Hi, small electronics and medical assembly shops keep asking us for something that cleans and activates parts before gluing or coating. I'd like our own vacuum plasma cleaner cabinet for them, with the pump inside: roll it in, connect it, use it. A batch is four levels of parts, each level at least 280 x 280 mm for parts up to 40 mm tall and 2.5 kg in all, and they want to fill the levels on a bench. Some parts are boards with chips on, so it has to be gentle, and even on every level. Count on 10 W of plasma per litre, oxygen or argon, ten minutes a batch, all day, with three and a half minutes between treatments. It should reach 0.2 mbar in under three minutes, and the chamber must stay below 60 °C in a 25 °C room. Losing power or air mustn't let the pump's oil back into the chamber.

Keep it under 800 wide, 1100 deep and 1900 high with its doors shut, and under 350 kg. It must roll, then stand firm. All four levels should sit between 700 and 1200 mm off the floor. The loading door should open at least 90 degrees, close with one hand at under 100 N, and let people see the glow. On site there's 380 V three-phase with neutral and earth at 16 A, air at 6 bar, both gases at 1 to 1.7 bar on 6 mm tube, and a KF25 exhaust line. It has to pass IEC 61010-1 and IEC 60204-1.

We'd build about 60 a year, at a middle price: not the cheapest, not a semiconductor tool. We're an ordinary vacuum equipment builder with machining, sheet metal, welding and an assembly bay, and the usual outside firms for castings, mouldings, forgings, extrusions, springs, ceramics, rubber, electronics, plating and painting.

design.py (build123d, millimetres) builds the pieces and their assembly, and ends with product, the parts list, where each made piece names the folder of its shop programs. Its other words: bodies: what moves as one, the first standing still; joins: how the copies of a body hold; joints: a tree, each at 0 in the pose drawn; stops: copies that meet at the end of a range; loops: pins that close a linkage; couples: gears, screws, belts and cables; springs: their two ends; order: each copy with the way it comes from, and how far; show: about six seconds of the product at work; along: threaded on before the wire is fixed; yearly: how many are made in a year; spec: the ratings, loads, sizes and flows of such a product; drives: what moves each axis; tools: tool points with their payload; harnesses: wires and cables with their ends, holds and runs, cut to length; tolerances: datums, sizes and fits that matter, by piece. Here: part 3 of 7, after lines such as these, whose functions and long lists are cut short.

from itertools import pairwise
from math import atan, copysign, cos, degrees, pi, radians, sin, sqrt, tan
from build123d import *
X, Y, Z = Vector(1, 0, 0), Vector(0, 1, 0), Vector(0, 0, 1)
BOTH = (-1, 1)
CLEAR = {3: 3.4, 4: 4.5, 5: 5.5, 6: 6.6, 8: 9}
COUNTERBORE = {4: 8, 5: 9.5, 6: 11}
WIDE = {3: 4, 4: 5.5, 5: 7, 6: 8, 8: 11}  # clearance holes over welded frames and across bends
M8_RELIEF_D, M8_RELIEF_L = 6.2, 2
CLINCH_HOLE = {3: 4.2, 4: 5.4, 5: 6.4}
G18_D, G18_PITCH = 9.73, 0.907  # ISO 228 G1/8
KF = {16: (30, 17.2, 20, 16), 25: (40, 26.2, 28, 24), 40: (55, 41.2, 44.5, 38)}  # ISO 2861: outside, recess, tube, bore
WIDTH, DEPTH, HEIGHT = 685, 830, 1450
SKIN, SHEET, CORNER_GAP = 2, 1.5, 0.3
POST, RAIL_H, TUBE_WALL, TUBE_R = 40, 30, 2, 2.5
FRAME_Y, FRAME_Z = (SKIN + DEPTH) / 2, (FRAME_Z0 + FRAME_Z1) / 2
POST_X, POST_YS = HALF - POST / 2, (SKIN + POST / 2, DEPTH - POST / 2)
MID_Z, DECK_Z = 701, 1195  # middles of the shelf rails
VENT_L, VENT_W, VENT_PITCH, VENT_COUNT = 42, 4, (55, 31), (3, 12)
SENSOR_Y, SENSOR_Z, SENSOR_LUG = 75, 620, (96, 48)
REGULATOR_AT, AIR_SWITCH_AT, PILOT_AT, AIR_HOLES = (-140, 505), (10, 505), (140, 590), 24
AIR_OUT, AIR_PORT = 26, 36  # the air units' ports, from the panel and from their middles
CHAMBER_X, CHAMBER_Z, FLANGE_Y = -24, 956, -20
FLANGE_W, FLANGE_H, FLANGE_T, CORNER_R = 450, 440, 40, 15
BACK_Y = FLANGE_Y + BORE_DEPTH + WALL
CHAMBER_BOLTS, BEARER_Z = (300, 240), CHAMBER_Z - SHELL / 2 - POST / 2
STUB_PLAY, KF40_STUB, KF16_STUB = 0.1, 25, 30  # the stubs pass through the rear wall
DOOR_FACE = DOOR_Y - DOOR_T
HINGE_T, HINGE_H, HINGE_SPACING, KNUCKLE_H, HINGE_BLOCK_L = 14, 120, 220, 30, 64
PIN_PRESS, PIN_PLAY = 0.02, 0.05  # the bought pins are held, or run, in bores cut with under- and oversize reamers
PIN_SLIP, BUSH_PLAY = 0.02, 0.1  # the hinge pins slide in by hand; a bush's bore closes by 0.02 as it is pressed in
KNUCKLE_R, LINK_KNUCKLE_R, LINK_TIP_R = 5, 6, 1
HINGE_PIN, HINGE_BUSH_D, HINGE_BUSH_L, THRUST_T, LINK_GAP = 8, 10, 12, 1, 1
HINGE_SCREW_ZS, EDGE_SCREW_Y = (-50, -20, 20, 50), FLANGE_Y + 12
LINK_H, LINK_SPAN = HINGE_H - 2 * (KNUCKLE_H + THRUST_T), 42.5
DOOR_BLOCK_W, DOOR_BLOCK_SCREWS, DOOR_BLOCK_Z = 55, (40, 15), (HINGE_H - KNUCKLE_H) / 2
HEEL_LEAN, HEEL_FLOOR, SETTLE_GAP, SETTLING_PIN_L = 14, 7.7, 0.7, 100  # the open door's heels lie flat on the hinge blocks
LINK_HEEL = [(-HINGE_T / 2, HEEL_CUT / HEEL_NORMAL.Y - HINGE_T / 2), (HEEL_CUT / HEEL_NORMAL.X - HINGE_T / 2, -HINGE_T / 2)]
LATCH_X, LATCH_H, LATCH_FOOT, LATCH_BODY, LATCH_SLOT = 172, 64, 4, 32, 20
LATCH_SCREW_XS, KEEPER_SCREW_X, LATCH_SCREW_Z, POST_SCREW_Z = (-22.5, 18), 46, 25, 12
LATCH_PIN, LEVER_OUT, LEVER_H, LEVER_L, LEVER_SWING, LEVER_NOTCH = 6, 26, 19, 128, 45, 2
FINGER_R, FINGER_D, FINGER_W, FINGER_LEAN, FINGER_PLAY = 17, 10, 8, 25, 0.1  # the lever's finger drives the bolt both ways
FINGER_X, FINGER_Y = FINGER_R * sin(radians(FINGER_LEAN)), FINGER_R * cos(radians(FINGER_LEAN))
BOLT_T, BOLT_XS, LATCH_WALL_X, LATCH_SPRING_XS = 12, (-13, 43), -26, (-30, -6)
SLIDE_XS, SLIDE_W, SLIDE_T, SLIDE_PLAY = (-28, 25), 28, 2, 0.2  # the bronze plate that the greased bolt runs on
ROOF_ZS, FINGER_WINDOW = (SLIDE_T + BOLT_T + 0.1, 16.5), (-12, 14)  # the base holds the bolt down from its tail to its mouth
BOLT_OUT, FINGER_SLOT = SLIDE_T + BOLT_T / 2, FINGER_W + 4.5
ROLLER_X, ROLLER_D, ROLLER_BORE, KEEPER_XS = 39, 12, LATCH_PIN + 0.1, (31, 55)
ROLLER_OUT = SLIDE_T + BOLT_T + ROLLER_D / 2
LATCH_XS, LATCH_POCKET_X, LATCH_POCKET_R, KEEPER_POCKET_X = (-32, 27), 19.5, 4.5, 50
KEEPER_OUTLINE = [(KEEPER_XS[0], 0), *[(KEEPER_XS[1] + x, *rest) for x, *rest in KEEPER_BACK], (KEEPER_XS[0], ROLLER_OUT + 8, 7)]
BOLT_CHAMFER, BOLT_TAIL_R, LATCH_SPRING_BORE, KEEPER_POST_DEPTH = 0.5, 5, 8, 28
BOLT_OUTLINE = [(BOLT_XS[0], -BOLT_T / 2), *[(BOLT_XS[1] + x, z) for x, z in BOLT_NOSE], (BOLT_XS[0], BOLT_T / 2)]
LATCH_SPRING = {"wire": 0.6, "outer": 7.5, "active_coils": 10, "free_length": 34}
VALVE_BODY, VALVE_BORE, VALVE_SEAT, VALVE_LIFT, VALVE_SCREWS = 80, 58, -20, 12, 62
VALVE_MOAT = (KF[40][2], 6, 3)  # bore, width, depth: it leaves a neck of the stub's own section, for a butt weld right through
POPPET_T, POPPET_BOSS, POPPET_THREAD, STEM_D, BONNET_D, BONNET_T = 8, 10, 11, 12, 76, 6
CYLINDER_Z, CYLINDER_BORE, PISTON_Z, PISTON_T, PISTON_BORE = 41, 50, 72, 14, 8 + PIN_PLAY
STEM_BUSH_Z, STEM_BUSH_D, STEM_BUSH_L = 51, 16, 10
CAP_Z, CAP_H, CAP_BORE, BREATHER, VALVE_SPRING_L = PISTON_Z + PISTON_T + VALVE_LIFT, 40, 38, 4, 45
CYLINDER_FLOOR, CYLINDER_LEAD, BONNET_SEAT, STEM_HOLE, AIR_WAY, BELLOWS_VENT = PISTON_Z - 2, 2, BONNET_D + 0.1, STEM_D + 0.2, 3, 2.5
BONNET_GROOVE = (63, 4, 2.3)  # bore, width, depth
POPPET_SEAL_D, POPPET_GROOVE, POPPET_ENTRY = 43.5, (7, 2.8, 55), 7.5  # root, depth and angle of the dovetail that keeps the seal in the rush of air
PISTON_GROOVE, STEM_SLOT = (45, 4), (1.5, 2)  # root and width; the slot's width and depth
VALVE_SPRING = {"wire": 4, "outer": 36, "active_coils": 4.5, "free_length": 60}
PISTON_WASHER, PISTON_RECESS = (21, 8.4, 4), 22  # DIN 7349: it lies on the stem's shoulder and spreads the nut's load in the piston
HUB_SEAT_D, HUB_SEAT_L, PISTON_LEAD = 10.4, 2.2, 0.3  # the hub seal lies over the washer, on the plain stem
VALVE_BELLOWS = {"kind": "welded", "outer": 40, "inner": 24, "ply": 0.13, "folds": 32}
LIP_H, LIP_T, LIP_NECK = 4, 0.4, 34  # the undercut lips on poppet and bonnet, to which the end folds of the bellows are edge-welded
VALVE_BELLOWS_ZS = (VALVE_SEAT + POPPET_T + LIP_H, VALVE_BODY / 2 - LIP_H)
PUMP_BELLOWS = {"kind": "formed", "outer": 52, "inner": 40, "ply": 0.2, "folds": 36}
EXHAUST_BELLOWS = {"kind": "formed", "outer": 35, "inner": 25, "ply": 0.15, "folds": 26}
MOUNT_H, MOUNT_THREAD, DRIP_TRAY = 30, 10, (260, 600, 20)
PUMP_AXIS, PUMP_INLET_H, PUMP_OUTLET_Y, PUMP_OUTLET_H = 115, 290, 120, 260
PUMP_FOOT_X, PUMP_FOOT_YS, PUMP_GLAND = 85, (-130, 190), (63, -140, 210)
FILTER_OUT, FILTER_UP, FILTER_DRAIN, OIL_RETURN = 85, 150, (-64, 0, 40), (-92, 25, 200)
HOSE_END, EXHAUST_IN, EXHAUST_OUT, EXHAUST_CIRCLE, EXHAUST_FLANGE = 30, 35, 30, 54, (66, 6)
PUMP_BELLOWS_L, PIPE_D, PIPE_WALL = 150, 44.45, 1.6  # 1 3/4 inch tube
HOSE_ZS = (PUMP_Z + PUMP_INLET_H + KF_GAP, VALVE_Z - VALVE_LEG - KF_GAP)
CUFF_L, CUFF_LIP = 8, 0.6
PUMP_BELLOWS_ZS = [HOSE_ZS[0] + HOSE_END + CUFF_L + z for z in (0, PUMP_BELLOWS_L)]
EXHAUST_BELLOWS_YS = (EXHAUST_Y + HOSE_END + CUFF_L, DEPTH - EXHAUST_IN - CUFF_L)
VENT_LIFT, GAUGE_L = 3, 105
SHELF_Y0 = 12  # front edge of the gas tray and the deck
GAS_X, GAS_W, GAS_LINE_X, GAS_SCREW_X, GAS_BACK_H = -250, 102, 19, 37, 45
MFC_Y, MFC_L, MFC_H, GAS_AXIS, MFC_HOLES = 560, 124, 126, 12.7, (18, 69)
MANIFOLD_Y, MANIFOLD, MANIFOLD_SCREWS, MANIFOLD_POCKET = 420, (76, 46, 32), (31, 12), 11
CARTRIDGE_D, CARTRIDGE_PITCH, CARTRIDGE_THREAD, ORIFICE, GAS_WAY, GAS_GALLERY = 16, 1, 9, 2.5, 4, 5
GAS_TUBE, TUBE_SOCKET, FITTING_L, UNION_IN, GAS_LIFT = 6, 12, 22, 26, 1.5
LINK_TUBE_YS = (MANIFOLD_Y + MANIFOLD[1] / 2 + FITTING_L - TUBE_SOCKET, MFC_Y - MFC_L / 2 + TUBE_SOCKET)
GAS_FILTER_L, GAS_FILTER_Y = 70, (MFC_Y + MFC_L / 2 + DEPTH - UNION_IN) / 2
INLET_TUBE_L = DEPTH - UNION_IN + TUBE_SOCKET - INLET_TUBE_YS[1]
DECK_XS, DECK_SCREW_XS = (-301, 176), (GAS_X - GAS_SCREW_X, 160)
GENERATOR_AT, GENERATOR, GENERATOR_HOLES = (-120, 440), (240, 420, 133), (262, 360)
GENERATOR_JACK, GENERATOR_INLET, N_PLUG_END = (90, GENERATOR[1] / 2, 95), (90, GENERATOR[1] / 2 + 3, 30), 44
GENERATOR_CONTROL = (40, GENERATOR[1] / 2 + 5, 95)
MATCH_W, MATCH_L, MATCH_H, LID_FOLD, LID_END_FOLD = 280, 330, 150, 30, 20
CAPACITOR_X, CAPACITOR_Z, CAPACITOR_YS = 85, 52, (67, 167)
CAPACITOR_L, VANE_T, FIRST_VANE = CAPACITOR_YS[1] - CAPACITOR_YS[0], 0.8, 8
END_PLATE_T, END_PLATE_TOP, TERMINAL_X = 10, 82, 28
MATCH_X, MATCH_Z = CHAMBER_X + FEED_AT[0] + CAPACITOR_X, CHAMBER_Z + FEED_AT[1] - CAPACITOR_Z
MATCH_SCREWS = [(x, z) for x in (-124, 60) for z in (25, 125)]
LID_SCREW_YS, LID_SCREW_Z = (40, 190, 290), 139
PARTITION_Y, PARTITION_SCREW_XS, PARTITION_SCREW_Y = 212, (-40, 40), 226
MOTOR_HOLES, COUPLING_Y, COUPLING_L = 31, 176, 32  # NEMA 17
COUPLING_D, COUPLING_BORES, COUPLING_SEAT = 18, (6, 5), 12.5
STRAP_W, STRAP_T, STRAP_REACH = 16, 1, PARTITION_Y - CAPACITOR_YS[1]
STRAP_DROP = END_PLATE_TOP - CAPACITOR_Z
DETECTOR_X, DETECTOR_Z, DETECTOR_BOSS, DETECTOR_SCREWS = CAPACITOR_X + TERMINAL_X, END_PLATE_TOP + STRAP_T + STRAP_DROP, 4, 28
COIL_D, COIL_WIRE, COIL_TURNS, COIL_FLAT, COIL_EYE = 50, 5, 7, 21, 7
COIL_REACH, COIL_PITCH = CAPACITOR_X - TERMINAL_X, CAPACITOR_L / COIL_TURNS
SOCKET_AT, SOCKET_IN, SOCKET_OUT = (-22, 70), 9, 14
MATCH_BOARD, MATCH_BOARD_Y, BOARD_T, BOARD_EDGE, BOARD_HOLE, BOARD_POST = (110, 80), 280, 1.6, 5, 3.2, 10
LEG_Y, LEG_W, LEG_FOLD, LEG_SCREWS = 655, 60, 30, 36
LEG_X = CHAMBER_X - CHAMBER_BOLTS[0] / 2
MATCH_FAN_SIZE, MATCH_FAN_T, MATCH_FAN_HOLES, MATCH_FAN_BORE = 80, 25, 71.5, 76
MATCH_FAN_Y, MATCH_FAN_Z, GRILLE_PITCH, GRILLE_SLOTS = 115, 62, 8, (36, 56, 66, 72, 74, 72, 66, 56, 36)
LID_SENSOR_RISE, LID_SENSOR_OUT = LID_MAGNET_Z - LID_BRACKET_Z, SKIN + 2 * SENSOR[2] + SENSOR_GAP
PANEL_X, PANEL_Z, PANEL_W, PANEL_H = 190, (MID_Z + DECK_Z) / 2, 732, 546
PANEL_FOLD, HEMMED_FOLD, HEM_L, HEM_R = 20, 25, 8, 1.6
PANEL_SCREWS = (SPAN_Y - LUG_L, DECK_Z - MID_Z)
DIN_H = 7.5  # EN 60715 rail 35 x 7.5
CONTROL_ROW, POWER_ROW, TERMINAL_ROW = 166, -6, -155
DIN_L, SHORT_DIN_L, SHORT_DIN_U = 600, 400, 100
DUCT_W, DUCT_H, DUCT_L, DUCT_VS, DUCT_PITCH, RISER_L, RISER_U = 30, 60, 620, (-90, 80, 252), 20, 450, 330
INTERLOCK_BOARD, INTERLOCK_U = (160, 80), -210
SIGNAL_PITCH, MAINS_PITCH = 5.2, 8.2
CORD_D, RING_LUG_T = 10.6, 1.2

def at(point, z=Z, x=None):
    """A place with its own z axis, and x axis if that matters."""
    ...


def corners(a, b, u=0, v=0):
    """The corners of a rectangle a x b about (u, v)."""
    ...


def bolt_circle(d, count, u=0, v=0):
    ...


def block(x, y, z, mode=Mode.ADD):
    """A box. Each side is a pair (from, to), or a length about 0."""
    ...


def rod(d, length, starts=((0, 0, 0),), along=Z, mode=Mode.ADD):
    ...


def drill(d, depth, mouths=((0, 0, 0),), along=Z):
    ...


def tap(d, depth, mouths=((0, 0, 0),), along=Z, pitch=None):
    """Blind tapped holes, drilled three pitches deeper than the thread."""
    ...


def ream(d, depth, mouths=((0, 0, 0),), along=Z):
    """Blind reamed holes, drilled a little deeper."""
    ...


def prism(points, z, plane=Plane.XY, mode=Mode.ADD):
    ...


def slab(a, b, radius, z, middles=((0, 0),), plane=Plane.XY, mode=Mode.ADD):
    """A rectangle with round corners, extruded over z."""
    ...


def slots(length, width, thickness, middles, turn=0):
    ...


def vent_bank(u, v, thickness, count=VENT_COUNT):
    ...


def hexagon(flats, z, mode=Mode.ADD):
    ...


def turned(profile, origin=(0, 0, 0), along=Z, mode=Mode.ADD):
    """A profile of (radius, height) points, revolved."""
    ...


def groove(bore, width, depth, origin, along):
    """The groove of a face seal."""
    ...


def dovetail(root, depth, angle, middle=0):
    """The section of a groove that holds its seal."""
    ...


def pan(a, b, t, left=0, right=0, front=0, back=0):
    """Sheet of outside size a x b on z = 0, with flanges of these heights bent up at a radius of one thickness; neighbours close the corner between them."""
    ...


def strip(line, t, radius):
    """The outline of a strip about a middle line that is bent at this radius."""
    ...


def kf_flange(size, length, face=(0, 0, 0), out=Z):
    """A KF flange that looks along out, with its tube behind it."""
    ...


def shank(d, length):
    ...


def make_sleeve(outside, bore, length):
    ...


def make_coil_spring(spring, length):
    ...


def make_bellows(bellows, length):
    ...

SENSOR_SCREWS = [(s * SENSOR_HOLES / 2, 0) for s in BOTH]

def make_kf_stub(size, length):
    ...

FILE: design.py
def make_hinge_link():
    r, end = HINGE_T / 2, LINK_SPAN + DOOR_BLOCK_W / 2
    with BuildPart() as link:
        prism([*LINK_HEEL, (end, -r, LINK_TIP_R), (end, r, LINK_TIP_R), (-r, r, LINK_KNUCKLE_R)], LINK_H)
        drill(HINGE_BUSH_D, LINK_H, [(x, 0, -LINK_H / 2) for x in (0, LINK_SPAN)])
        drill(8, HINGE_T, [(LINK_SPAN + s * DOOR_BLOCK_SCREWS[0] / 2, -r, 0) for s in BOTH], Y)
    return link.part


def make_door_block():  # its blind bore looks down
    screws = [(x, -HINGE_T / 2, z) for x, z in corners(*DOOR_BLOCK_SCREWS)]
    with BuildPart() as bearing:
        slab(DOOR_BLOCK_W, KNUCKLE_H, 1.5, (-HINGE_T / 2 - LINK_GAP, HINGE_T / 2), plane=Plane.XZ)
        ream(HINGE_PIN, (SETTLING_PIN_L - HINGE_H) / 2 + KNUCKLE_H - 0.5, [(0, 0, -KNUCKLE_H / 2)])  # the pin's chamfer lies in the run-out
        drill(CLEAR[5], HINGE_T + LINK_GAP, screws, Y)
        drill(COUNTERBORE[5], 5.5, screws, Y)
    return bearing.part


def make_hinge_bush():
    bore, seat = (HINGE_PIN + BUSH_PLAY) / 2, HINGE_BUSH_D / 2 + 0.015
    with BuildPart() as bush:
        turned([(bore, -HINGE_BUSH_L), (seat - 0.3, -HINGE_BUSH_L), (seat, 1 - HINGE_BUSH_L), (seat, 0), (6.5, 0), (6.5, THRUST_T - 0.05), (bore, THRUST_T - 0.05)])
    return bush.part


# ---------------------------------------------------------------- latch, origin on the door's face under the lever's pin, z outward
def pocket(xs, width, radius, zs):
    slab(xs[1] - xs[0], width, radius, zs, [(sum(xs) / 2, 0)], mode=Mode.SUBTRACT)


def make_latch_slide():
    with BuildPart() as plate:
        slab(SLIDE_XS[1] - SLIDE_XS[0] - 2 * SLIDE_PLAY, SLIDE_W - 2 * SLIDE_PLAY, 2.2, (0, SLIDE_T), [(sum(SLIDE_XS) / 2, 0)])
    return plate.part


def make_latch_base():
    (x0, x1), half = LATCH_XS, LATCH_H / 2
    with BuildPart() as base:
        prism([(x0, -half, 7), (x1, -half, 3), (x1, half, 3), (x0, half, 7)], (0, LATCH_FOOT))
        prism([(x0, 0), (x1, 0), (x1, 26, 5), (0, 37, 22), (-22, LEVER_OUT - 1, 8), (x0, LEVER_OUT - 1, 2)], LATCH_BODY, Plane.XZ)
        pocket((LATCH_WALL_X, LATCH_POCKET_X), LATCH_SLOT, LATCH_POCKET_R, (ROOF_ZS[1], 40))
        # from below: the bolt's channel, the seat of its slide plate and the window for the finger
        pocket((LATCH_WALL_X, x1 + LATCH_SLOT), LATCH_SLOT, LATCH_POCKET_R, (0, ROOF_ZS[0]))
        pocket(SLIDE_XS, SLIDE_W, 2.2, (0, SLIDE_T))
        pocket(FINGER_WINDOW, FINGER_SLOT, 3.2, ROOF_ZS)
        drill(LATCH_SPRING_BORE, LATCH_WALL_X - LATCH_SPRING_XS[0], [(LATCH_WALL_X, 0, BOLT_OUT)], -X)
        drill(LATCH_PIN - PIN_PRESS, LATCH_BODY, [(0, -LATCH_BODY / 2, LEVER_OUT)], Y)
        drill(CLEAR[6], LATCH_FOOT, [(x, s * LATCH_SCREW_Z) for x in LATCH_SCREW_XS for s in BOTH])
    return base.part


def make_latch_lever():  # origin on its pin
    left, flank = FINGER_X - FINGER_D / 2, Vector(FINGER_X, -FINGER_Y) + X.rotate(Axis.Z, LEVER_SWING) * FINGER_D / 2
    with BuildPart() as lever:
        prism([(14, 8, 3), (-102, 8, 12), (-LEVER_L, 1, 2), (1.5 - LEVER_L, -4, 2), (-101, 2, 8), (-36, -1), (-12, -1, 4.5), (-6, -7, 5), (6, -7, 5), (14, 1, 3)], LEVER_H, Plane.XZ)
        prism([(-2, -7), (left, -7, 3), (left, -FINGER_Y), (flank.X, flank.Y), (5.9, -7.1, 3), (11, -2), (11, 4), (-2, 4)], FINGER_W, Plane.XZ)  # finger
        rod(FINGER_D, FINGER_W, [(FINGER_X, -FINGER_W / 2, -FINGER_Y)], Y)
        drill(LATCH_PIN + PIN_PLAY, LEVER_H, [(0, -LEVER_H / 2, 0)], Y)
        slab(3, 8, 1.4, (8 - LEVER_NOTCH, 8), [(9, 0)], mode=Mode.SUBTRACT)
    return lever.part


def make_latch_bolt():  # origin on its axis
    (tail, tip), side = BOLT_XS, LATCH_SLOT / 2 - 0.1
    with BuildPart() as bolt:
        block(BOLT_XS, 2 * side, BOLT_T)
        chamfer(bolt.edges().filter_by(Axis.X), BOLT_CHAMFER)
        prism(BOLT_OUTLINE, LATCH_SLOT, Plane.XZ, Mode.INTERSECT)
        prism([(tail, -side, BOLT_TAIL_R), (tip, -side), (tip, side), (tail, side, BOLT_TAIL_R)], BOLT_T, mode=Mode.INTERSECT)
        slab(FINGER_D + FINGER_PLAY, FINGER_SLOT, 2.2, BOLT_T, [(FINGER_X, 0)], mode=Mode.SUBTRACT)
        drill(LATCH_SPRING_BORE, LATCH_SPRING_XS[1] - tail, [(tail, 0, 0)], X)
    return bolt.part


def make_latch_spring():
    return make_coil_spring(LATCH_SPRING, LATCH_SPRING_XS[1] - LATCH_SPRING_XS[0])


def make_keeper():
    (x0, x1), half = KEEPER_XS, LATCH_H / 2
    with BuildPart() as keeper:
        with BuildSketch() as foot:
            with BuildLine():
                Polyline((x1, half), (x0, half), (x0, -half), (x1, -half))
                ThreePointArc((x1, -half), (x1 + 14, 0), (x1, half))
            make_face()
        extrude(amount=LATCH_FOOT)
        prism(KEEPER_OUTLINE, LATCH_BODY, Plane.XZ)
        extrude(foot.sketch, ROLLER_OUT + 8, dir=Z, mode=Mode.INTERSECT)
        slab(40, LATCH_SLOT + 1, LATCH_POCKET_R, (0, 40), [(KEEPER_POCKET_X - 20, 0)], mode=Mode.SUBTRACT)
        drill(LATCH_PIN - PIN_PRESS, LATCH_BODY, [(ROLLER_X, -LATCH_BODY / 2, ROLLER_OUT)], Y)
        drill(CLEAR[6], LATCH_FOOT, [(KEEPER_SCREW_X, s * LATCH_SCREW_Z) for s in BOTH])
    return keeper.part


def make_keeper_roller():
    return make_sleeve(ROLLER_D, ROLLER_BORE, LATCH_SLOT + 0.6)


def make_keeper_post():  # carries the keeper on the chamber's flange
    (x0, x1), seat, step = KEEPER_XS, CHAMBER_X + FLANGE_W / 2 - LATCH_X, DOOR_FACE - FLANGE_Y
    screws = [(x1, s * POST_SCREW_Z, DOOR_FACE - EDGE_SCREW_Y) for s in BOTH]
    with BuildPart() as post:
        prism([(x0, 0), (x0, step), (seat, step), (seat, step - KEEPER_POST_DEPTH), (x1, step - KEEPER_POST_DEPTH), (x1, 0)], LATCH_H, Plane.XZ)
        drill(CLEAR[6], x1 - seat, screws, -X)
        drill(COUNTERBORE[6], 7, screws, -X)
        tap(6, 12, [(KEEPER_SCREW_X, s * LATCH_SCREW_Z) for s in BOTH], -Z)
    return post.part


# ================================================================ angle valve, heights from the side port's axis
def make_valve_body():
    half = VALVE_BODY / 2
    with BuildPart() as body:
        slab(VALVE_BODY, VALVE_BODY, 4, VALVE_BODY)
        drill(VALVE_BORE, half - VALVE_SEAT, [(0, 0, VALVE_SEAT)])
        for way in (Z, Y):
            drill(KF[40][3], half, [-half * way], way)
            groove(*VALVE_MOAT, -half * way, way)
        groove(*BONNET_GROOVE, (0, 0, half), -Z)
        tap(6, 15, [(*p, half) for p in corners(VALVE_SCREWS, VALVE_SCREWS)], -Z)
    return body.part


def make_valve_stub():
    return make_kf_stub(40, KF40_STUB)


def weld_lip(bore, origin, along):
    neck, rim = LIP_NECK / 2, VALVE_BELLOWS["outer"] / 2
    turned([(bore / 2, 0), (neck, 0), (neck, LIP_H - LIP_T), (rim, LIP_H - LIP_T), (rim, LIP_H), (bore / 2, LIP_H)], origin, along)


def make_valve_poppet():
    top = POPPET_T + POPPET_BOSS
    with BuildPart() as poppet:
        turned([(0, 0), (27, 0), (27, POPPET_T), (10, POPPET_T), (10, top), (0, top)])
        weld_lip(0, (0, 0, POPPET_T), Z)
        turned(dovetail(*POPPET_GROOVE, POPPET_SEAL_D / 2), mode=Mode.SUBTRACT)
        drill(POPPET_ENTRY, POPPET_GROOVE[1], [(POPPET_SEAL_D / 2, 0)])
        tap(8, POPPET_THREAD, [(0, 0, top)], -Z)
    return poppet.part


STEM_Z = VALVE_SEAT + POPPET_T + POPPET_BOSS
STEM_L, STEM_THREADS = PISTON_Z - STEM_Z, (9, 27)


def make_valve_stem():  # M8 at both ends; a screwdriver holds it while the piston's nut is tightened
    r, low, top, relief = STEM_D / 2, -STEM_THREADS[0], STEM_L + STEM_THREADS[1], M8_RELIEF_D / 2
    with BuildPart() as stem:
        turned([(0, low), (3.2, low), (4, low + 0.8), (4, 0), (r, 0), (r, STEM_L - 1), (r - 0.3, STEM_L), (4, STEM_L), (4, top - 0.8), (3.2, top), (0, top)])
        turned([(relief, -M8_RELIEF_L), (r, -M8_RELIEF_L), (r, 0), (relief, 0)], mode=Mode.SUBTRACT)
        block(STEM_D, STEM_SLOT[0], (top - STEM_SLOT[1], top), Mode.SUBTRACT)
    return stem.part


def make_valve_bellows():
    return make_bellows(VALVE_BELLOWS, VALVE_BELLOWS_ZS[1] - VALVE_BELLOWS_ZS[0])


def make_valve_bonnet():
    with BuildPart() as bonnet:
        rod(BONNET_D, BONNET_T)
        drill(VALVE_BELLOWS["inner"], BONNET_T)
        weld_lip(VALVE_BELLOWS["inner"], (0, 0, 0), -Z)
    return bonnet.part


def make_valve_cylinder():
    half, bore, port_z = VALVE_BODY / 2, CYLINDER_BORE / 2, PISTON_Z - 10
    with BuildPart() as cylinder:
        slab(VALVE_BODY, VALVE_BODY, 4, (CYLINDER_Z, CAP_Z))
        drill(BONNET_SEAT, half + BONNET_T)
        drill(VALVE_BELLOWS["inner"], STEM_BUSH_Z)
        drill(STEM_BUSH_D, STEM_BUSH_Z + STEM_BUSH_L + 3.2)
        drill(STEM_HOLE, CAP_Z)
        turned([(0, CYLINDER_FLOOR), (bore, CYLINDER_FLOOR), (bore, CAP_Z - CYLINDER_LEAD), (bore + CYLINDER_LEAD * tan(radians(30)), CAP_Z), (0, CAP_Z)], mode=Mode.SUBTRACT)
        drill(BELLOWS_VENT, half, [(-half, 0, STEM_BUSH_Z - 2.5)], X)
        tap(5, 7, [(0, half, port_z)], -Y)  # air port
        drill(AIR_WAY, half - 17, [(0, half, port_z)], -Y)
        drill(AIR_WAY, CYLINDER_FLOOR - port_z, [(0, 19, CYLINDER_FLOOR)], -Z)
        drill(CLEAR[6], CAP_Z, corners(VALVE_SCREWS, VALVE_SCREWS))
    return cylinder.part


def make_stem_bush():
    bore, seat = (STEM_D + PIN_PLAY) / 2, STEM_BUSH_D / 2 + 0.02
    with BuildPart() as bush:
        turned([(bore, 0), (seat, 0), (seat, STEM_BUSH_L - 1), (seat - 0.3, STEM_BUSH_L), (bore, STEM_BUSH_L)])
    return bush.part


def make_valve_piston():
    r, bore, root = CYLINDER_BORE / 2 - 0.1, PISTON_BORE / 2, PISTON_GROOVE[0] / 2
    below, above = ((PISTON_T + s * PISTON_GROOVE[1]) / 2 for s in BOTH)
    seat, floor = HUB_SEAT_D / 2, PISTON_WASHER[2]
    with BuildPart() as piston:
        turned([(bore, 0), (r, 0), (r, below), (root, below), (root, above), (r, above), (r, PISTON_T), (13.5, PISTON_T), (13.5, PISTON_T + 3), (bore, PISTON_T + 3)])
        drill(PISTON_RECESS, floor)
        turned([(0, 0), (seat + PISTON_LEAD, 0), (seat, PISTON_LEAD), (seat, HUB_SEAT_L), (0, HUB_SEAT_L)], (0, 0, floor), mode=Mode.SUBTRACT)
    return piston.part


def make_valve_spring():
    return make_coil_spring(VALVE_SPRING, VALVE_SPRING_L)


def make_valve_cap():
    with BuildPart() as cap:
        slab(VALVE_BODY, VALVE_BODY, 4, (0, CAP_H))
        drill(CAP_BORE, VALVE_SPRING_L - VALVE_LIFT)
        drill(BREATHER, CAP_H)
        drill(CLEAR[6], CAP_H, corners(VALVE_SCREWS, VALVE_SCREWS))
    return cap.part


# ================================================================ pump and lines
def make_pump_hose_end():
    return make_kf_stub(40, HOSE_END)


def make_pump_bellows():
    return make_bellows(PUMP_BELLOWS, PUMP_BELLOWS_L)


def make_cuff(size, bellows):
    """Butt-welded to the tube; its thin lip is edge-welded to the last fold of the bellows."""
    rim, tube, bore = bellows["outer"] / 2, KF[size][2] / 2, KF[size][3] / 2
    with BuildPart() as cuff:
        turned([(bore, 0), (rim, 0), (rim, CUFF_LIP), (rim - 1, CUFF_LIP), (tube, CUFF_L / 2), (tube, CUFF_L), (bore, CUFF_L)])
    return cuff.part


def make_pump_cuff():
    return make_cuff(40, PUMP_BELLOWS)


def make_exhaust_cuff():
    return make_cuff(25, EXHAUST_BELLOWS)


def make_pump_pipe():
    return make_sleeve(PIPE_D, PIPE_D - 2 * PIPE_WALL, HOSE_ZS[1] - HOSE_END - PUMP_BELLOWS_ZS[1] - CUFF_L)


def make_exhaust_hose_end():
    return make_kf_stub(25, HOSE_END)


def make_exhaust_bellows():
    return make_bellows(EXHAUST_BELLOWS, EXHAUST_BELLOWS_YS[1] - EXHAUST_BELLOWS_YS[0])


def make_exhaust_bulkhead():  # KF25 flange; origin on the panel's inner face
    root, rim, thick = KF[25][3] / 2, EXHAUST_FLANGE[0] / 2, EXHAUST_FLANGE[1]
    with BuildPart() as bulkhead:
        kf_flange(25, EXHAUST_OUT + EXHAUST_IN, (0, 0, EXHAUST_OUT))
        turned([(root, -thick), (rim, -thick), (rim, 0), (root, 0)])
        drill(4, thick, bolt_circle(EXHAUST_CIRCLE, 4), -Z)
    return bulkhead.part


PUMP_FEET = [(s * PUMP_FOOT_X, y) for y in PUMP_FOOT_YS for s in BOTH]


def make_drip_tray():
    with BuildPart() as tray:
        pan(*DRIP_TRAY[:2], SHEET, *[DRIP_TRAY[2]] * 4)
        drill(CLEAR[8], SHEET, PUMP_FEET)
    return tray.part


def make_pump_mount():
    with BuildPart() as mount:
        turned([(0, 0), (20, 0), (20, 3), (17, MOUNT_H / 2, 20), (20, MOUNT_H - 3), (20, MOUNT_H), (0, MOUNT_H)])
        drill(8, MOUNT_THREAD)
        drill(8, MOUNT_THREAD, [(0, 0, MOUNT_H)], -Z)
    return mount.part


def make_pump_case():  # two-stage rotary vane pump; origin under the inlet, motor toward -y
    axis = (0, 0, PUMP_AXIS)
    with BuildPart() as pump:
        slab(2 * PUMP_FOOT_X + 30, 370, 12, (0, 10), [(0, sum(PUMP_FOOT_YS) / 2)])
        drill(CLEAR[8], 10, PUMP_FEET)
        block(110, (-50, 200), (10, 40))
        slab(160, 220, 25, 100, [(0, 135)], Plane.XZ)  # pump housing
        slab(140, 195, 25, (-265, -50), [(0, 122.5)], Plane.XZ)  # oil case
        for z in range(60, 200, 22):
            block(152, (65, 250), (z, z + 5))
        turned([(0, -50), (82, -50), (82, -62), (68, -62), (68, -235), (82, -235), (82, -290, 7), (0, -290)], axis, Y)  # motor and fan cowl
        with Locations(at((0, -150, PUMP_AXIS), Y, X)), PolarLocations(70, 20):
            Box(12, 3, 150)
        slab(90, 95, 8, (PUMP_AXIS + 60, PUMP_AXIS + 120), [(0, PUMP_GLAND[1])])  # terminal box
        rod(20, 20, [PUMP_GLAND], -X)
        rod(156, 42, [(0, -244, PUMP_AXIS)], -Y, Mode.SUBTRACT)
        for z in range(-48, 49, 12):
            block(90, (-291, -285), (PUMP_AXIS + z - 3.5, PUMP_AXIS + z + 3.5), Mode.SUBTRACT)
        drill(19.1, 190, [(0, -244, PUMP_AXIS)], Y)
        kf_flange(40, 46, (0, 0, PUMP_INLET_H))
        kf_flange(25, 41, (0, PUMP_OUTLET_Y, PUMP_OUTLET_H))
        drill(KF[40][3] - 2, 110, [(0, 0, PUMP_INLET_H)], -Z)
        drill(KF[25][3] - 1, 80, [(0, PUMP_OUTLET_Y, PUMP_OUTLET_H)], -Z)
        drill(21, PUMP_OUTLET_Y, [(0, 0, 192)], Y)
        rod(30, 12, [(0, 225, 219)])  # oil filler
        rod(26, 20, [(45, -25, 244)])  # gas ballast knob
        rod(44, 5, [(0, 265, 125)], Y)  # sight glass
        rod(18, 25, [(0, 265, 45)], Y)  # drain cock over the tray, with its handle and a spout for a hose
        block(4, (268, 288), (52, 66))
        rod(10, 28, [(0, 283, 45)], -Z)
        rod(10, 14, [OIL_RETURN], X)
        rod(36, 8, [(0, 60, 234)], Y)  # lifting eye
        drill(20, 8, [(0, 60, 234)], Y)
    return pump.part


def make_pump_rotor():  # motor shaft with its fan
    with BuildPart() as rotor:
        rod(19, 220)
        rod(50, 26, [(0, 0, 194)])
        with Locations((0, 0, 207)), PolarLocations(46, 8):
            Box(48, 3, 26)
    return rotor.part

def make_mist_filter():
    with BuildPart() as mist:
        kf_flange(25, 26, out=-Z)
        turned([(0, 25), (52, 25, 10), (52, 118), (56, 118), (56, 128), (52, 128), (52, 185, 10), (0, 185)])
        kf_flange(25, 40, (0, FILTER_OUT, FILTER_UP), Y)
        rod(10, 14, [FILTER_DRAIN], X)
        drill(KF[25][3], FILTER_UP + 20)
        drill(KF[25][3] - 1, FILTER_OUT, [(0, 0, FILTER_UP)], Y)
    return mist.part


def make_pirani_gauge():
    with BuildPart() as gauge:
        kf_flange(16, 24, out=-Z)
        rod(26, 14, [(0, 0, 24)])
        slab(44, 44, 8, (38, 100))
        block(31, 13, (100, GAUGE_L))  # D-sub 9
    return gauge.part


def make_vacuum_switch():
    with BuildPart() as switch:
        kf_flange(16, 24, out=-Z)
        turned([(0, 24), (25, 24, 3), (25, 42, 3), (19, 42), (19, 78, 3), (6, 78), (6, 88), (0, 88)])
    return switch.part


def make_vent_valve():
    with BuildPart() as valve:
        kf_flange(16, 22, out=-Z)
        slab(36, 36, 3, (22, 52))
        turned([(0, 52), (16, 52), (16, 92, 2), (0, 92)])
        block(20, (-30, -14), (62, 86))
        drill(6, 32)
        drill(18, 14, [(0, 0, 32)])
        drill(12.1, 40 + VENT_LIFT, [(0, 0, 32)])
        drill(G18_D, 12, [(0, 18, 39)], -Y)
    return valve.part


def make_plunger(d, length):
    with BuildPart() as plunger:
        rod(d, length)
        chamfer(plunger.edges().filter_by(GeomType.CIRCLE), 0.5)
    return plunger.part


def make_vent_filter():
    with BuildPart() as vent:
        turned([(0, -6), (G18_D / 2, -6), (G18_D / 2, 0), (6, 0), (6, 5), (5, 26, 2), (0, 26)])
        hexagon(13, (0, 5))
        drill(6, 28, [(0, 0, -6)])
    return vent.part


# ================================================================ gas and air
MFC_SCREWS = [(x + s * MFC_HOLES[0] / 2, MFC_Y + s * MFC_HOLES[1] / 2) for x in (-GAS_LINE_X, GAS_LINE_X) for s in BOTH]
GAS_SCREWS = MFC_SCREWS + [(s * MANIFOLD_SCREWS[0], MANIFOLD_Y + MANIFOLD_SCREWS[1]) for s in BOTH]
GAS_L, GAS_Y = DEPTH - SHELF_Y0, (DEPTH + SHELF_Y0) / 2


def make_gas_tray():
    with BuildPart() as tray:
        pan(GAS_W, GAS_L, SKIN, 15, 15, back=GAS_BACK_H)
        drill(WIDE[5], SKIN, [(s * GAS_SCREW_X, y - GAS_Y) for s in BOTH for y in POST_YS])
        drill(WIDE[4], SKIN, [(x, y - GAS_Y) for x, y in GAS_SCREWS])
        drill(12.5, SKIN, [(s * GAS_LINE_X, GAS_L / 2, SKIN + GAS_AXIS) for s in BOTH], -Y)
    return tray.part


def make_gas_manifold():
    wide, long, high = MANIFOLD
    with BuildPart() as manifold:
        block(wide, long, (0, high))
        for x in (-GAS_LINE_X, GAS_LINE_X):
            drill(CARTRIDGE_D, CARTRIDGE_THREAD, [(x, 0, high)], -Z)  # M16 x 1
            drill(CARTRIDGE_D - CARTRIDGE_PITCH, MANIFOLD_POCKET, [(x, 0, high)], -Z)
            drill(ORIFICE, high - GAS_AXIS + 1, [(x, 0, high), (x, 6, high)], -Z)
            tap(G18_D, 8, [(x, long / 2, GAS_AXIS)], -Y, G18_PITCH)
            drill(GAS_WAY, long / 2 - 4.5, [(x, long / 2, GAS_AXIS)], -Y)
        tap(6, 8, [(-wide / 2, 0, GAS_AXIS)], X)
        drill(GAS_GALLERY, wide / 2 + GAS_LINE_X + 2, [(-wide / 2, 0, GAS_AXIS)], X)
        tap(G18_D, 8, [(0, -long / 2, GAS_AXIS)], Y, G18_PITCH)
        drill(GAS_WAY, long / 2, [(0, -long / 2, GAS_AXIS)], Y)
        tap(4, 8, [(s * MANIFOLD_SCREWS[0], MANIFOLD_SCREWS[1]) for s in BOTH])
    return manifold.part


def make_manifold_plug():  # M6; its sealing ring lies in a recess under the head
    with BuildPart() as plug:
        turned([(0, 0), (5.5, 0), (5.5, 4, 0.5), (0, 4)])
        shank(6, 6)
        hexagon(3, (1, 4), Mode.SUBTRACT)
    return plug.part


def make_gas_solenoid():  # cartridge, M16 x 1
    with BuildPart() as solenoid:
        rod(16, 7, along=-Z)
        hexagon(22, (0, 5))
        turned([(0, 5), (14, 5), (14, 42, 2), (5, 42), (5, 47), (0, 47)])
        drill(9.1, 28 + GAS_LIFT, [(0, 0, -7)])
    return solenoid.part


def make_flow_controller():
    with BuildPart() as mfc:
        block(28, 82, (0, 2 * GAS_AXIS))
        slab(28, 78, 3, (2 * GAS_AXIS, 120))
        block(13, 31, (120, MFC_H))  # D-sub 9
        for s in BOTH:
            turned([(0, 41), (5.5, 41), (5.5, 49), (8, 49), (8, MFC_L / 2), (GAS_TUBE / 2, MFC_L / 2), (GAS_TUBE / 2, MFC_L / 2 - TUBE_SOCKET), (0, MFC_L / 2 - TUBE_SOCKET)], (0, 0, GAS_AXIS), s * Y)
            drill(4, 8, [(s * MFC_HOLES[0] / 2, s * MFC_HOLES[1] / 2)])
        drill(4, MFC_L, [(0, -MFC_L / 2, GAS_AXIS)], Y)
    return mfc.part


def make_link_tube():
    return make_sleeve(GAS_TUBE, GAS_WAY, LINK_TUBE_YS[1] - LINK_TUBE_YS[0])


def make_inlet_tube():
    return make_sleeve(GAS_TUBE, GAS_WAY, INLET_TUBE_L)


def make_gas_filter():  # in line, origin in its middle
    end = GAS_FILTER_L / 2
    with BuildPart() as housing:
        rod(11, GAS_FILTER_L, [(0, 0, -end)])
        hexagon(19, (-15, 15))
        for s in BOTH:
            hexagon(14, sorted((s * (end - 13), s * (end - 1))))
            drill(GAS_TUBE, TUBE_SOCKET, [(0, 0, s * end)], -s * Z)
        drill(GAS_WAY, GAS_FILTER_L, [(0, 0, -end)])
    return housing.part


def make_bulkhead_union():  # M12 x 1 body, for 6 mm tube
    with BuildPart() as union:
        rod(12, UNION_IN + FITTING_L, [(0, 0, -UNION_IN)])
        hexagon(16, (0, 5))
        hexagon(14, (11, FITTING_L - 1))
        drill(4, UNION_IN + FITTING_L, [(0, 0, -UNION_IN)])
        drill(GAS_TUBE, TUBE_SOCKET, [(0, 0, -UNION_IN), (0, 0, FITTING_L - TUBE_SOCKET)])
    return union.part


AIR_TAPS = [(s * AIR_HOLES / 2, 0, 0) for s in BOTH]


def air_ports(along):
    rod(12, 2 * AIR_PORT, [AIR_OUT * Z - AIR_PORT * along], along)
    drill(4, 2 * AIR_PORT, [AIR_OUT * Z - AIR_PORT * along], along)


def make_air_regulator():
    with BuildPart() as regulator:
        slab(40, 40, 3, (0, 48))
        turned([(0, -100), (8, -100), (18, -85, 8), (18, 20), (14, 20), (14, 62, 3), (0, 62)], (0, 0, AIR_OUT), Y)
        rod(38, 16, [(0, 0, 48)])
        air_ports(X)
        drill(4, 8, AIR_TAPS)
    return regulator.part


def make_air_switch():
    with BuildPart() as switch:
        slab(34, 34, 3, (0, 50))
        air_ports(X)
        drill(4, 8, AIR_TAPS)
    return switch.part


def make_pilot_valve():
    with BuildPart() as valve:
        slab(50, 32, 2, (0, 36))
        block((25, 65), 26, (8, 34))
        air_ports(Y)
        drill(4, 8, AIR_TAPS)
    return valve.part


def make_mains_gland():  # M25 x 1.5
    with BuildPart() as gland:
        turned([(0, -10), (12.5, -10), (12.5, 0), (14, 0), (14, 30, 6), (0, 30)])
        hexagon(30, (0, 5))
        hexagon(30, (10, 22))
        drill(CORD_D, 40, [(0, 0, -10)])
    return gland.part


# ================================================================ RF
DECK_X, DECK_TOP = sum(DECK_XS) / 2, DECK_Z + RAIL_H / 2 + SKIN


def make_deck():
    with BuildPart() as deck:
        pan(DECK_XS[1] - DECK_XS[0], 2 * (FRAME_Y - SHELF_Y0), SKIN, 20, 20)
        drill(WIDE[5], SKIN, [(x - DECK_X, y - FRAME_Y) for x in DECK_SCREW_XS for y in POST_YS])
        drill(CLINCH_HOLE[5], SKIN, corners(*GENERATOR_HOLES, GENERATOR_AT[0] - DECK_X, GENERATOR_AT[1] - FRAME_Y))
        slots(110, 24, SKIN, [(160, y) for y in range(-250, 251, 50)])
        slots(320, 64, SKIN, [(0, 336)])  # for the coax
    return deck.part


def n_jack(origin, along):  # N jack, 15.88 x 1.058
    turned([(0, 0), (7.94, 0), (7.94, 18), (4.1, 18), (4.1, 9), (1.5, 9), (1.5, 14), (0, 14)], origin, along)


def make_n_plug():  # origin at the root of the jack
    with BuildPart() as plug:
        turned([(7.94, 9), (10, 9), (10, 27), (6.5, 27), (6.5, 34), (3.5, 36), (3.5, N_PLUG_END), (0, N_PLUG_END), (0, 18), (7.94, 18)])
    return plug.part


def make_rf_generator():
    wide, long, high = GENERATOR
    with BuildPart() as generator:
        slab(wide, long, 3, (0, high))
        slab(wide + 44, long - 30, 5, (0, 2))
        drill(WIDE[5], 2, corners(*GENERATOR_HOLES))
        for z in range(25, 110, 12):
            block((-100, -10), (long / 2 - 3, long / 2), (z, z + 6), Mode.SUBTRACT)
            block((-90, 0), (-long / 2, 3 - long / 2), (z, z + 6), Mode.SUBTRACT)
        block((20, 90), (-long / 2, 1 - long / 2), (80, 115), Mode.SUBTRACT)  # display and keys
        rod(10, 2, [(x, -long / 2, 55) for x in range(28, 83, 18)], -Y)
        for x in (-108, 102):
            prism([(-long / 2, 20), (-long / 2 - 30, 20, 12), (-long / 2 - 30, 115, 12), (-long / 2, 115), (-long / 2, 109), (-long / 2 - 24, 109, 6), (-long / 2 - 24, 26, 6), (-long / 2, 26)], (x, x + 6), Plane.YZ)  # handle
        n_jack(GENERATOR_JACK, Y)
        slab(40, 13, 1, (-GENERATOR_CONTROL[1], -long / 2), [GENERATOR_CONTROL[::2]], Plane.XZ)  # D-sub 15
        slab(24, 32, 2, (-GENERATOR_INLET[1], -long / 2), [GENERATOR_INLET[::2]], Plane.XZ)  # IEC 60320 C14
    return generator.part


CAPACITOR_FEET = [(s * CAPACITOR_X + t * TERMINAL_X, y) for s in BOTH for t in BOTH for y in CAPACITOR_YS]
LEG_HOLES = [(LEG_X - MATCH_X, LEG_Y + s * LEG_SCREWS / 2 - BACK_Y) for s in BOTH]


def board_holes(size, u=0, v=0):
    """At the corners; the board with screw terminals has two more between them."""
    a, b = (side - 2 * BOARD_EDGE for side in size)
    return corners(a, b, u, v) + [(u, v + s * b / 2) for s in BOTH if size == INTERLOCK_BOARD]


def make_matcher_case():
    half = MATCH_L / 2
    with BuildPart() as case:
        pan(MATCH_W, MATCH_L, SKIN, MATCH_H - SKIN, MATCH_H - SKIN, MATCH_H, MATCH_H - SKIN)
        drill(60, SKIN, [(-CAPACITOR_X, -half, CAPACITOR_Z)], Y)
        drill(CLEAR[6], SKIN, [(x, -half, z) for x, z in MATCH_SCREWS], Y)
        drill(CLEAR[4], SKIN, [(x, y - half) for x, y in CAPACITOR_FEET] + [(x, PARTITION_SCREW_Y - half) for x in PARTITION_SCREW_XS])
        drill(WIDE[5], SKIN, [(x, y - half) for x, y in LEG_HOLES])
        drill(CLINCH_HOLE[3], SKIN, board_holes(MATCH_BOARD, 0, MATCH_BOARD_Y - half))
        drill(CLINCH_HOLE[3], MATCH_W, [(-MATCH_W / 2, y - half, LID_SCREW_Z) for y in LID_SCREW_YS], X)
        drill(17, SKIN, [(DETECTOR_X, half, DETECTOR_Z)], -Y)
        drill(16.4, SKIN, [(SOCKET_AT[0], half, SOCKET_AT[1])], -Y)
        drill(CLEAR[3], SKIN, [(DETECTOR_X, half, DETECTOR_Z + s * DETECTOR_SCREWS / 2) for s in BOTH], -Y)
        # the fan blows in through slots that keep the RF inside
        with BuildSketch(Plane((-MATCH_W / 2, MATCH_FAN_Y - half, MATCH_FAN_Z), Y, X)):
            for k, length in enumerate(GRILLE_SLOTS):
                with Locations((0, (k - len(GRILLE_SLOTS) // 2) * GRILLE_PITCH)):
                    SlotOverall(length, VENT_W)
            with GridLocations(MATCH_FAN_HOLES, MATCH_FAN_HOLES, 2, 2):
                Circle(CLINCH_HOLE[4] / 2)
        extrude(amount=SKIN, mode=Mode.SUBTRACT)
    return case.part


def make_matcher_lid():  # lies upside down, its open edge toward +y
    with BuildPart() as lid:
        pan(MATCH_W + 2 * SKIN, MATCH_L + SKIN, SKIN, LID_FOLD, LID_FOLD, LID_END_FOLD)
        vent_bank(0, 45, SKIN, (4, 7))
        drill(WIDE[3], MATCH_W + 2 * SKIN, [(-MATCH_W / 2 - SKIN, (MATCH_L + SKIN) / 2 - y, MATCH_H + SKIN - LID_SCREW_Z) for y in LID_SCREW_YS], X)
    return lid.part


def make_switch_bracket():  # holds the lid's switch face to face with its magnet; origin between its studs
    t, step = SKIN, 16
    middle = [(-10, t / 2), (step, t / 2), (step, LID_SENSOR_OUT + t / 2), (LID_SENSOR_RISE + 12, LID_SENSOR_OUT + t / 2)]
    with BuildPart() as bracket:
        prism(strip(middle, t, 1.5 * t), SENSOR_LUG[0], Plane.YZ)
        drill(CLEAR[4], LID_SENSOR_OUT + t, [(u, v) for u, _ in SENSOR_SCREWS for v in (0, LID_SENSOR_RISE)])
    return bracket.part


PARTITION_H = MATCH_H - 2 * SKIN
PARTITION_Z = SKIN + PARTITION_H / 2


def make_matcher_partition():  # its x runs against the matcher's
    with BuildPart() as partition:
        pan(MATCH_W - 5 * SKIN, PARTITION_H, SKIN, front=24)
        for s in BOTH:
            drill(22.5, SKIN, [(s * CAPACITOR_X, CAPACITOR_Z - PARTITION_Z)])
            drill(CLEAR[3], SKIN, corners(MOTOR_HOLES, MOTOR_HOLES, s * CAPACITOR_X, CAPACITOR_Z - PARTITION_Z))
        drill(20, SKIN, [(-DETECTOR_X, DETECTOR_Z - PARTITION_Z)])
        drill(CLINCH_HOLE[5], SKIN, [(-CAPACITOR_X, DETECTOR_Z - PARTITION_Z)])
        drill(CLINCH_HOLE[4], SKIN, [(x, -PARTITION_H / 2, PARTITION_SCREW_Y - PARTITION_Y) for x in PARTITION_SCREW_XS], Y)
    return partition.part


LEG_H = MATCH_Z - BEARER_Z - POST / 2


def make_matcher_leg():
    with BuildPart() as leg:
        pan(LEG_W, LEG_H, SKIN, front=LEG_FOLD, back=LEG_FOLD)
        drill(WIDE[5], SKIN, [(s * LEG_SCREWS / 2, -LEG_H / 2, LEG_FOLD / 2) for s in BOTH], Y)
        drill(CLINCH_HOLE[5], SKIN, [(s * LEG_SCREWS / 2, LEG_H / 2, LEG_FOLD / 2) for s in BOTH], -Y)
    return leg.part


def make_capacitor_stator(vanes, pitch):  # origin on the shaft, in the front end plate; middle terminals to the rotor, outer ones to the stator
    top, foot = END_PLATE_TOP - CAPACITOR_Z, SKIN - CAPACITOR_Z
    with BuildPart() as stator:
        with BuildSketch(*[Plane.XZ.offset(-FIRST_VANE - k * pitch) for k in range(vanes + 1)]):
            Polygon((-38, -40), (38, -40), (38, -1), (-38, -1), align=None)
            Circle(8, mode=Mode.SUBTRACT)
        extrude(amount=VANE_T / 2, both=True)
        rod(6, CAPACITOR_L, [(s * 33, 0, -33) for s in BOTH], Y)
        for y in (0, CAPACITOR_L):
            block(80, (y - END_PLATE_T / 2, y + END_PLATE_T / 2), (foot, top))
            drill(4, 9, [(s * TERMINAL_X, y, top) for s in (-1, 0, 1)], -Z)
            drill(4, 9, [(s * TERMINAL_X, y, foot) for s in BOTH])
        drill(6.05, CAPACITOR_L + 8, [(0, -3, 0)], Y)
    return stator.part


def make_capacitor_rotor(vanes, pitch):
    with BuildPart() as rotor:
        with BuildSketch(*[Plane.XZ.offset(-FIRST_VANE - (k + 0.5) * pitch) for k in range(vanes)]):
            Circle(32)
            Rectangle(32, 64, align=(Align.MIN, Align.CENTER), mode=Mode.INTERSECT)
        extrude(amount=VANE_T / 2, both=True)
        turned([(0, -2), (3, -2), (3, 5.05), (5, 5.05), (5, CAPACITOR_L - 5.05), (3, CAPACITOR_L - 5.05), (3, CAPACITOR_L + 21), (0, CAPACITOR_L + 21)], along=Y)
    return rotor.part


COUPLING_SCREW_ZS = (6, COUPLING_L - 6)


def make_shaft_coupling():
    with BuildPart() as coupling:
        rod(COUPLING_D, COUPLING_L)
        ream(COUPLING_BORES[0], COUPLING_SEAT)
        ream(COUPLING_BORES[1], COUPLING_SEAT, [(0, 0, COUPLING_L)], -Z)
        drill(3, COUPLING_D / 2, [(COUPLING_D / 2, 0, z) for z in COUPLING_SCREW_ZS], -X)
    return coupling.part


def make_stepper_case():  # NEMA 17, with encoder
    with BuildPart() as case:
        slab(42, 42, 5, (-48, 0))
        rod(22, 2)
        rod(34, 14, [(0, 0, -62)])
        drill(5.1, 42, [(0, 0, 2)], -Z)
        drill(3, 6, corners(MOTOR_HOLES, MOTOR_HOLES), -Z)
    return case.part


def make_stepper_shaft():
    with BuildPart() as shaft:
        rod(5, 58, [(0, 0, -40)])
    return shaft.part


def make_match_coil():  # 1 microhenry; origin between the eyes of its flattened leads
    flat = (1.96 * COIL_WIRE, 0.4 * COIL_WIRE)
    with BuildPart() as coil:
        with BuildLine(mode=Mode.PRIVATE):
            helix = at((0, -CAPACITOR_L / 2, -COIL_D / 2), Y, Z) * Helix(COIL_PITCH, COIL_PITCH, COIL_D / 2, lefthand=True)
        with BuildSketch(Plane(helix @ 0, Z, helix % 0), mode=Mode.PRIVATE) as wire:
            Circle(COIL_WIRE / 2)
        turn = sweep(wire.sketch, helix, is_frenet=True, mode=Mode.PRIVATE)
        with Locations(*[(0, k * COIL_PITCH) for k in range(COIL_TURNS)]):
            add(turn)
        for s, last in zip(BOTH, (Pos(0, CAPACITOR_L) * wire.sketch, wire.sketch)):
            eye = s * Vector(COIL_REACH, -CAPACITOR_L / 2)
            root = Plane(eye + s * (COIL_EYE - COIL_FLAT) * X, Z, -X)
            with BuildSketch(root.offset(1.2 * s * COIL_WIRE)) as neck:
                Circle(COIL_WIRE / 2)
            with BuildSketch(root) as blade:
                Rectangle(*flat, rotation=90)
            loft([last, neck.sketch])
            loft([neck.sketch, blade.sketch])
            extrude(blade.sketch, COIL_FLAT, dir=s * X)
            drill(CLEAR[4], flat[1], [eye - flat[1] / 2 * Z])
    return coil.part


def make_rf_strap():  # its leg stands at -y
    long = STRAP_REACH + 8
    with BuildPart() as strap:
        pan(STRAP_W, long, STRAP_T, front=STRAP_DROP + 9)
        slots(CLEAR[4] + DETECTOR_BOSS, CLEAR[4], STRAP_T, [(0, STRAP_REACH - DETECTOR_BOSS / 2 - long / 2)], 90)
        drill(CLEAR[5], STRAP_T, [(0, -long / 2, STRAP_DROP + STRAP_T)], Y)
    return strap.part


DETECTOR_L = MATCH_L - SKIN - PARTITION_Y + DETECTOR_BOSS


def make_rf_detector():  # phase and magnitude; origin on the inside of the matcher's rear wall
    with BuildPart() as detector:
        slab(36, 40, 2, (-80, 0))
        rod(14, DETECTOR_L, along=-Z)
        n_jack((0, 0, 0), Z)
        drill(5, 10, [(0, 0, -DETECTOR_L)])
        drill(3, 7, [(0, s * DETECTOR_SCREWS / 2) for s in BOTH], -Z)
    return detector.part


def make_matcher_socket():  # M12, IEC 61076-2-101; M16 x 1.5 in the wall
    with BuildPart() as socket:
        rod(16, SOCKET_IN, along=-Z)
        hexagon(20, (0, 4))
        rod(12, SOCKET_OUT)
        drill(8.4, 9, [(0, 0, SOCKET_OUT)], -Z)
        rod(1, SOCKET_OUT - 2, [(0, 0)] + bolt_circle(5, 4))
    return socket.part


def make_board(size):
    with BuildPart() as board:
        block(*size, (0, BOARD_T))
        drill(BOARD_HOLE, BOARD_T, board_holes(size))
    return board.part


def make_match_board():
    return make_board(MATCH_BOARD)


def make_interlock_board():
    return make_board(INTERLOCK_BOARD)


# ================================================================ electrical plate
def fixings(length):
    """Where a rail or duct of this length is screwed down."""
    return (20 - length / 2, 0, length / 2 - 20)


DIN_SCREWS = [(u, v) for v in (CONTROL_ROW, TERMINAL_ROW) for u in fixings(DIN_L)] + [(SHORT_DIN_U + u, POWER_ROW) for u in fixings(SHORT_DIN_L)]
DUCT_SCREWS = [(u, v) for v in DUCT_VS for u in fixings(DUCT_L)] + [(s * RISER_U, v) for s in BOTH for v in fixings(RISER_L)]


def make_electrical_plate():  # the cables turn up round its lower flange, which ends in an open hem
    outer = HEM_R + SKIN
    middle, nose = outer - PANEL_H / 2, HEMMED_FOLD - outer
    with BuildPart() as plate:
        pan(PANEL_W, PANEL_H, SKIN, front=nose, back=PANEL_FOLD)
        with BuildSketch(Plane.YZ), Locations((middle, nose)):
            Circle(outer)
            Circle(HEM_R, mode=Mode.SUBTRACT)
            Rectangle(2 * outer, outer, align=(Align.CENTER, Align.MIN), mode=Mode.INTERSECT)
        extrude(amount=PANEL_W / 2, both=True)
        block(PANEL_W, (middle + HEM_R, middle + outer), (nose - HEM_L, nose))
        drill(WIDE[6], SKIN, corners(*PANEL_SCREWS))
        drill(CLINCH_HOLE[4], SKIN, DIN_SCREWS + DUCT_SCREWS)
        drill(CLINCH_HOLE[3], SKIN, board_holes(INTERLOCK_BOARD, INTERLOCK_U, POWER_ROW))
    return plate.part


def make_din_rail(length):
    half = [(13.5, 0), (13.5, DIN_H - 1), (17.5, DIN_H - 1), (17.5, DIN_H), (12.5, DIN_H), (12.5, 1)]
    with BuildPart() as rail:
        prism(half + [(-v, w) for v, w in reversed(half)], length, Plane.YZ)
        drill(CLEAR[4], 1, [(u, 0) for u in fixings(length)])
    return rail.part


def rail_seat(wide):
    hook = [(17, -3), (17, -1), (17.55, -1), (17.55, 0)]
    prism(hook + [(-v, w) for v, w in reversed(hook)], wide, Plane.YZ, Mode.SUBTRACT)


def make_end_clamp():
    with BuildPart() as clamp:
        prism([(-22, -3), (22, -3), (22, 14), (12, 28), (-12, 28), (-22, 14)], SIGNAL_PITCH, Plane.YZ)
        rail_seat(SIGNAL_PITCH)
    return clamp.part
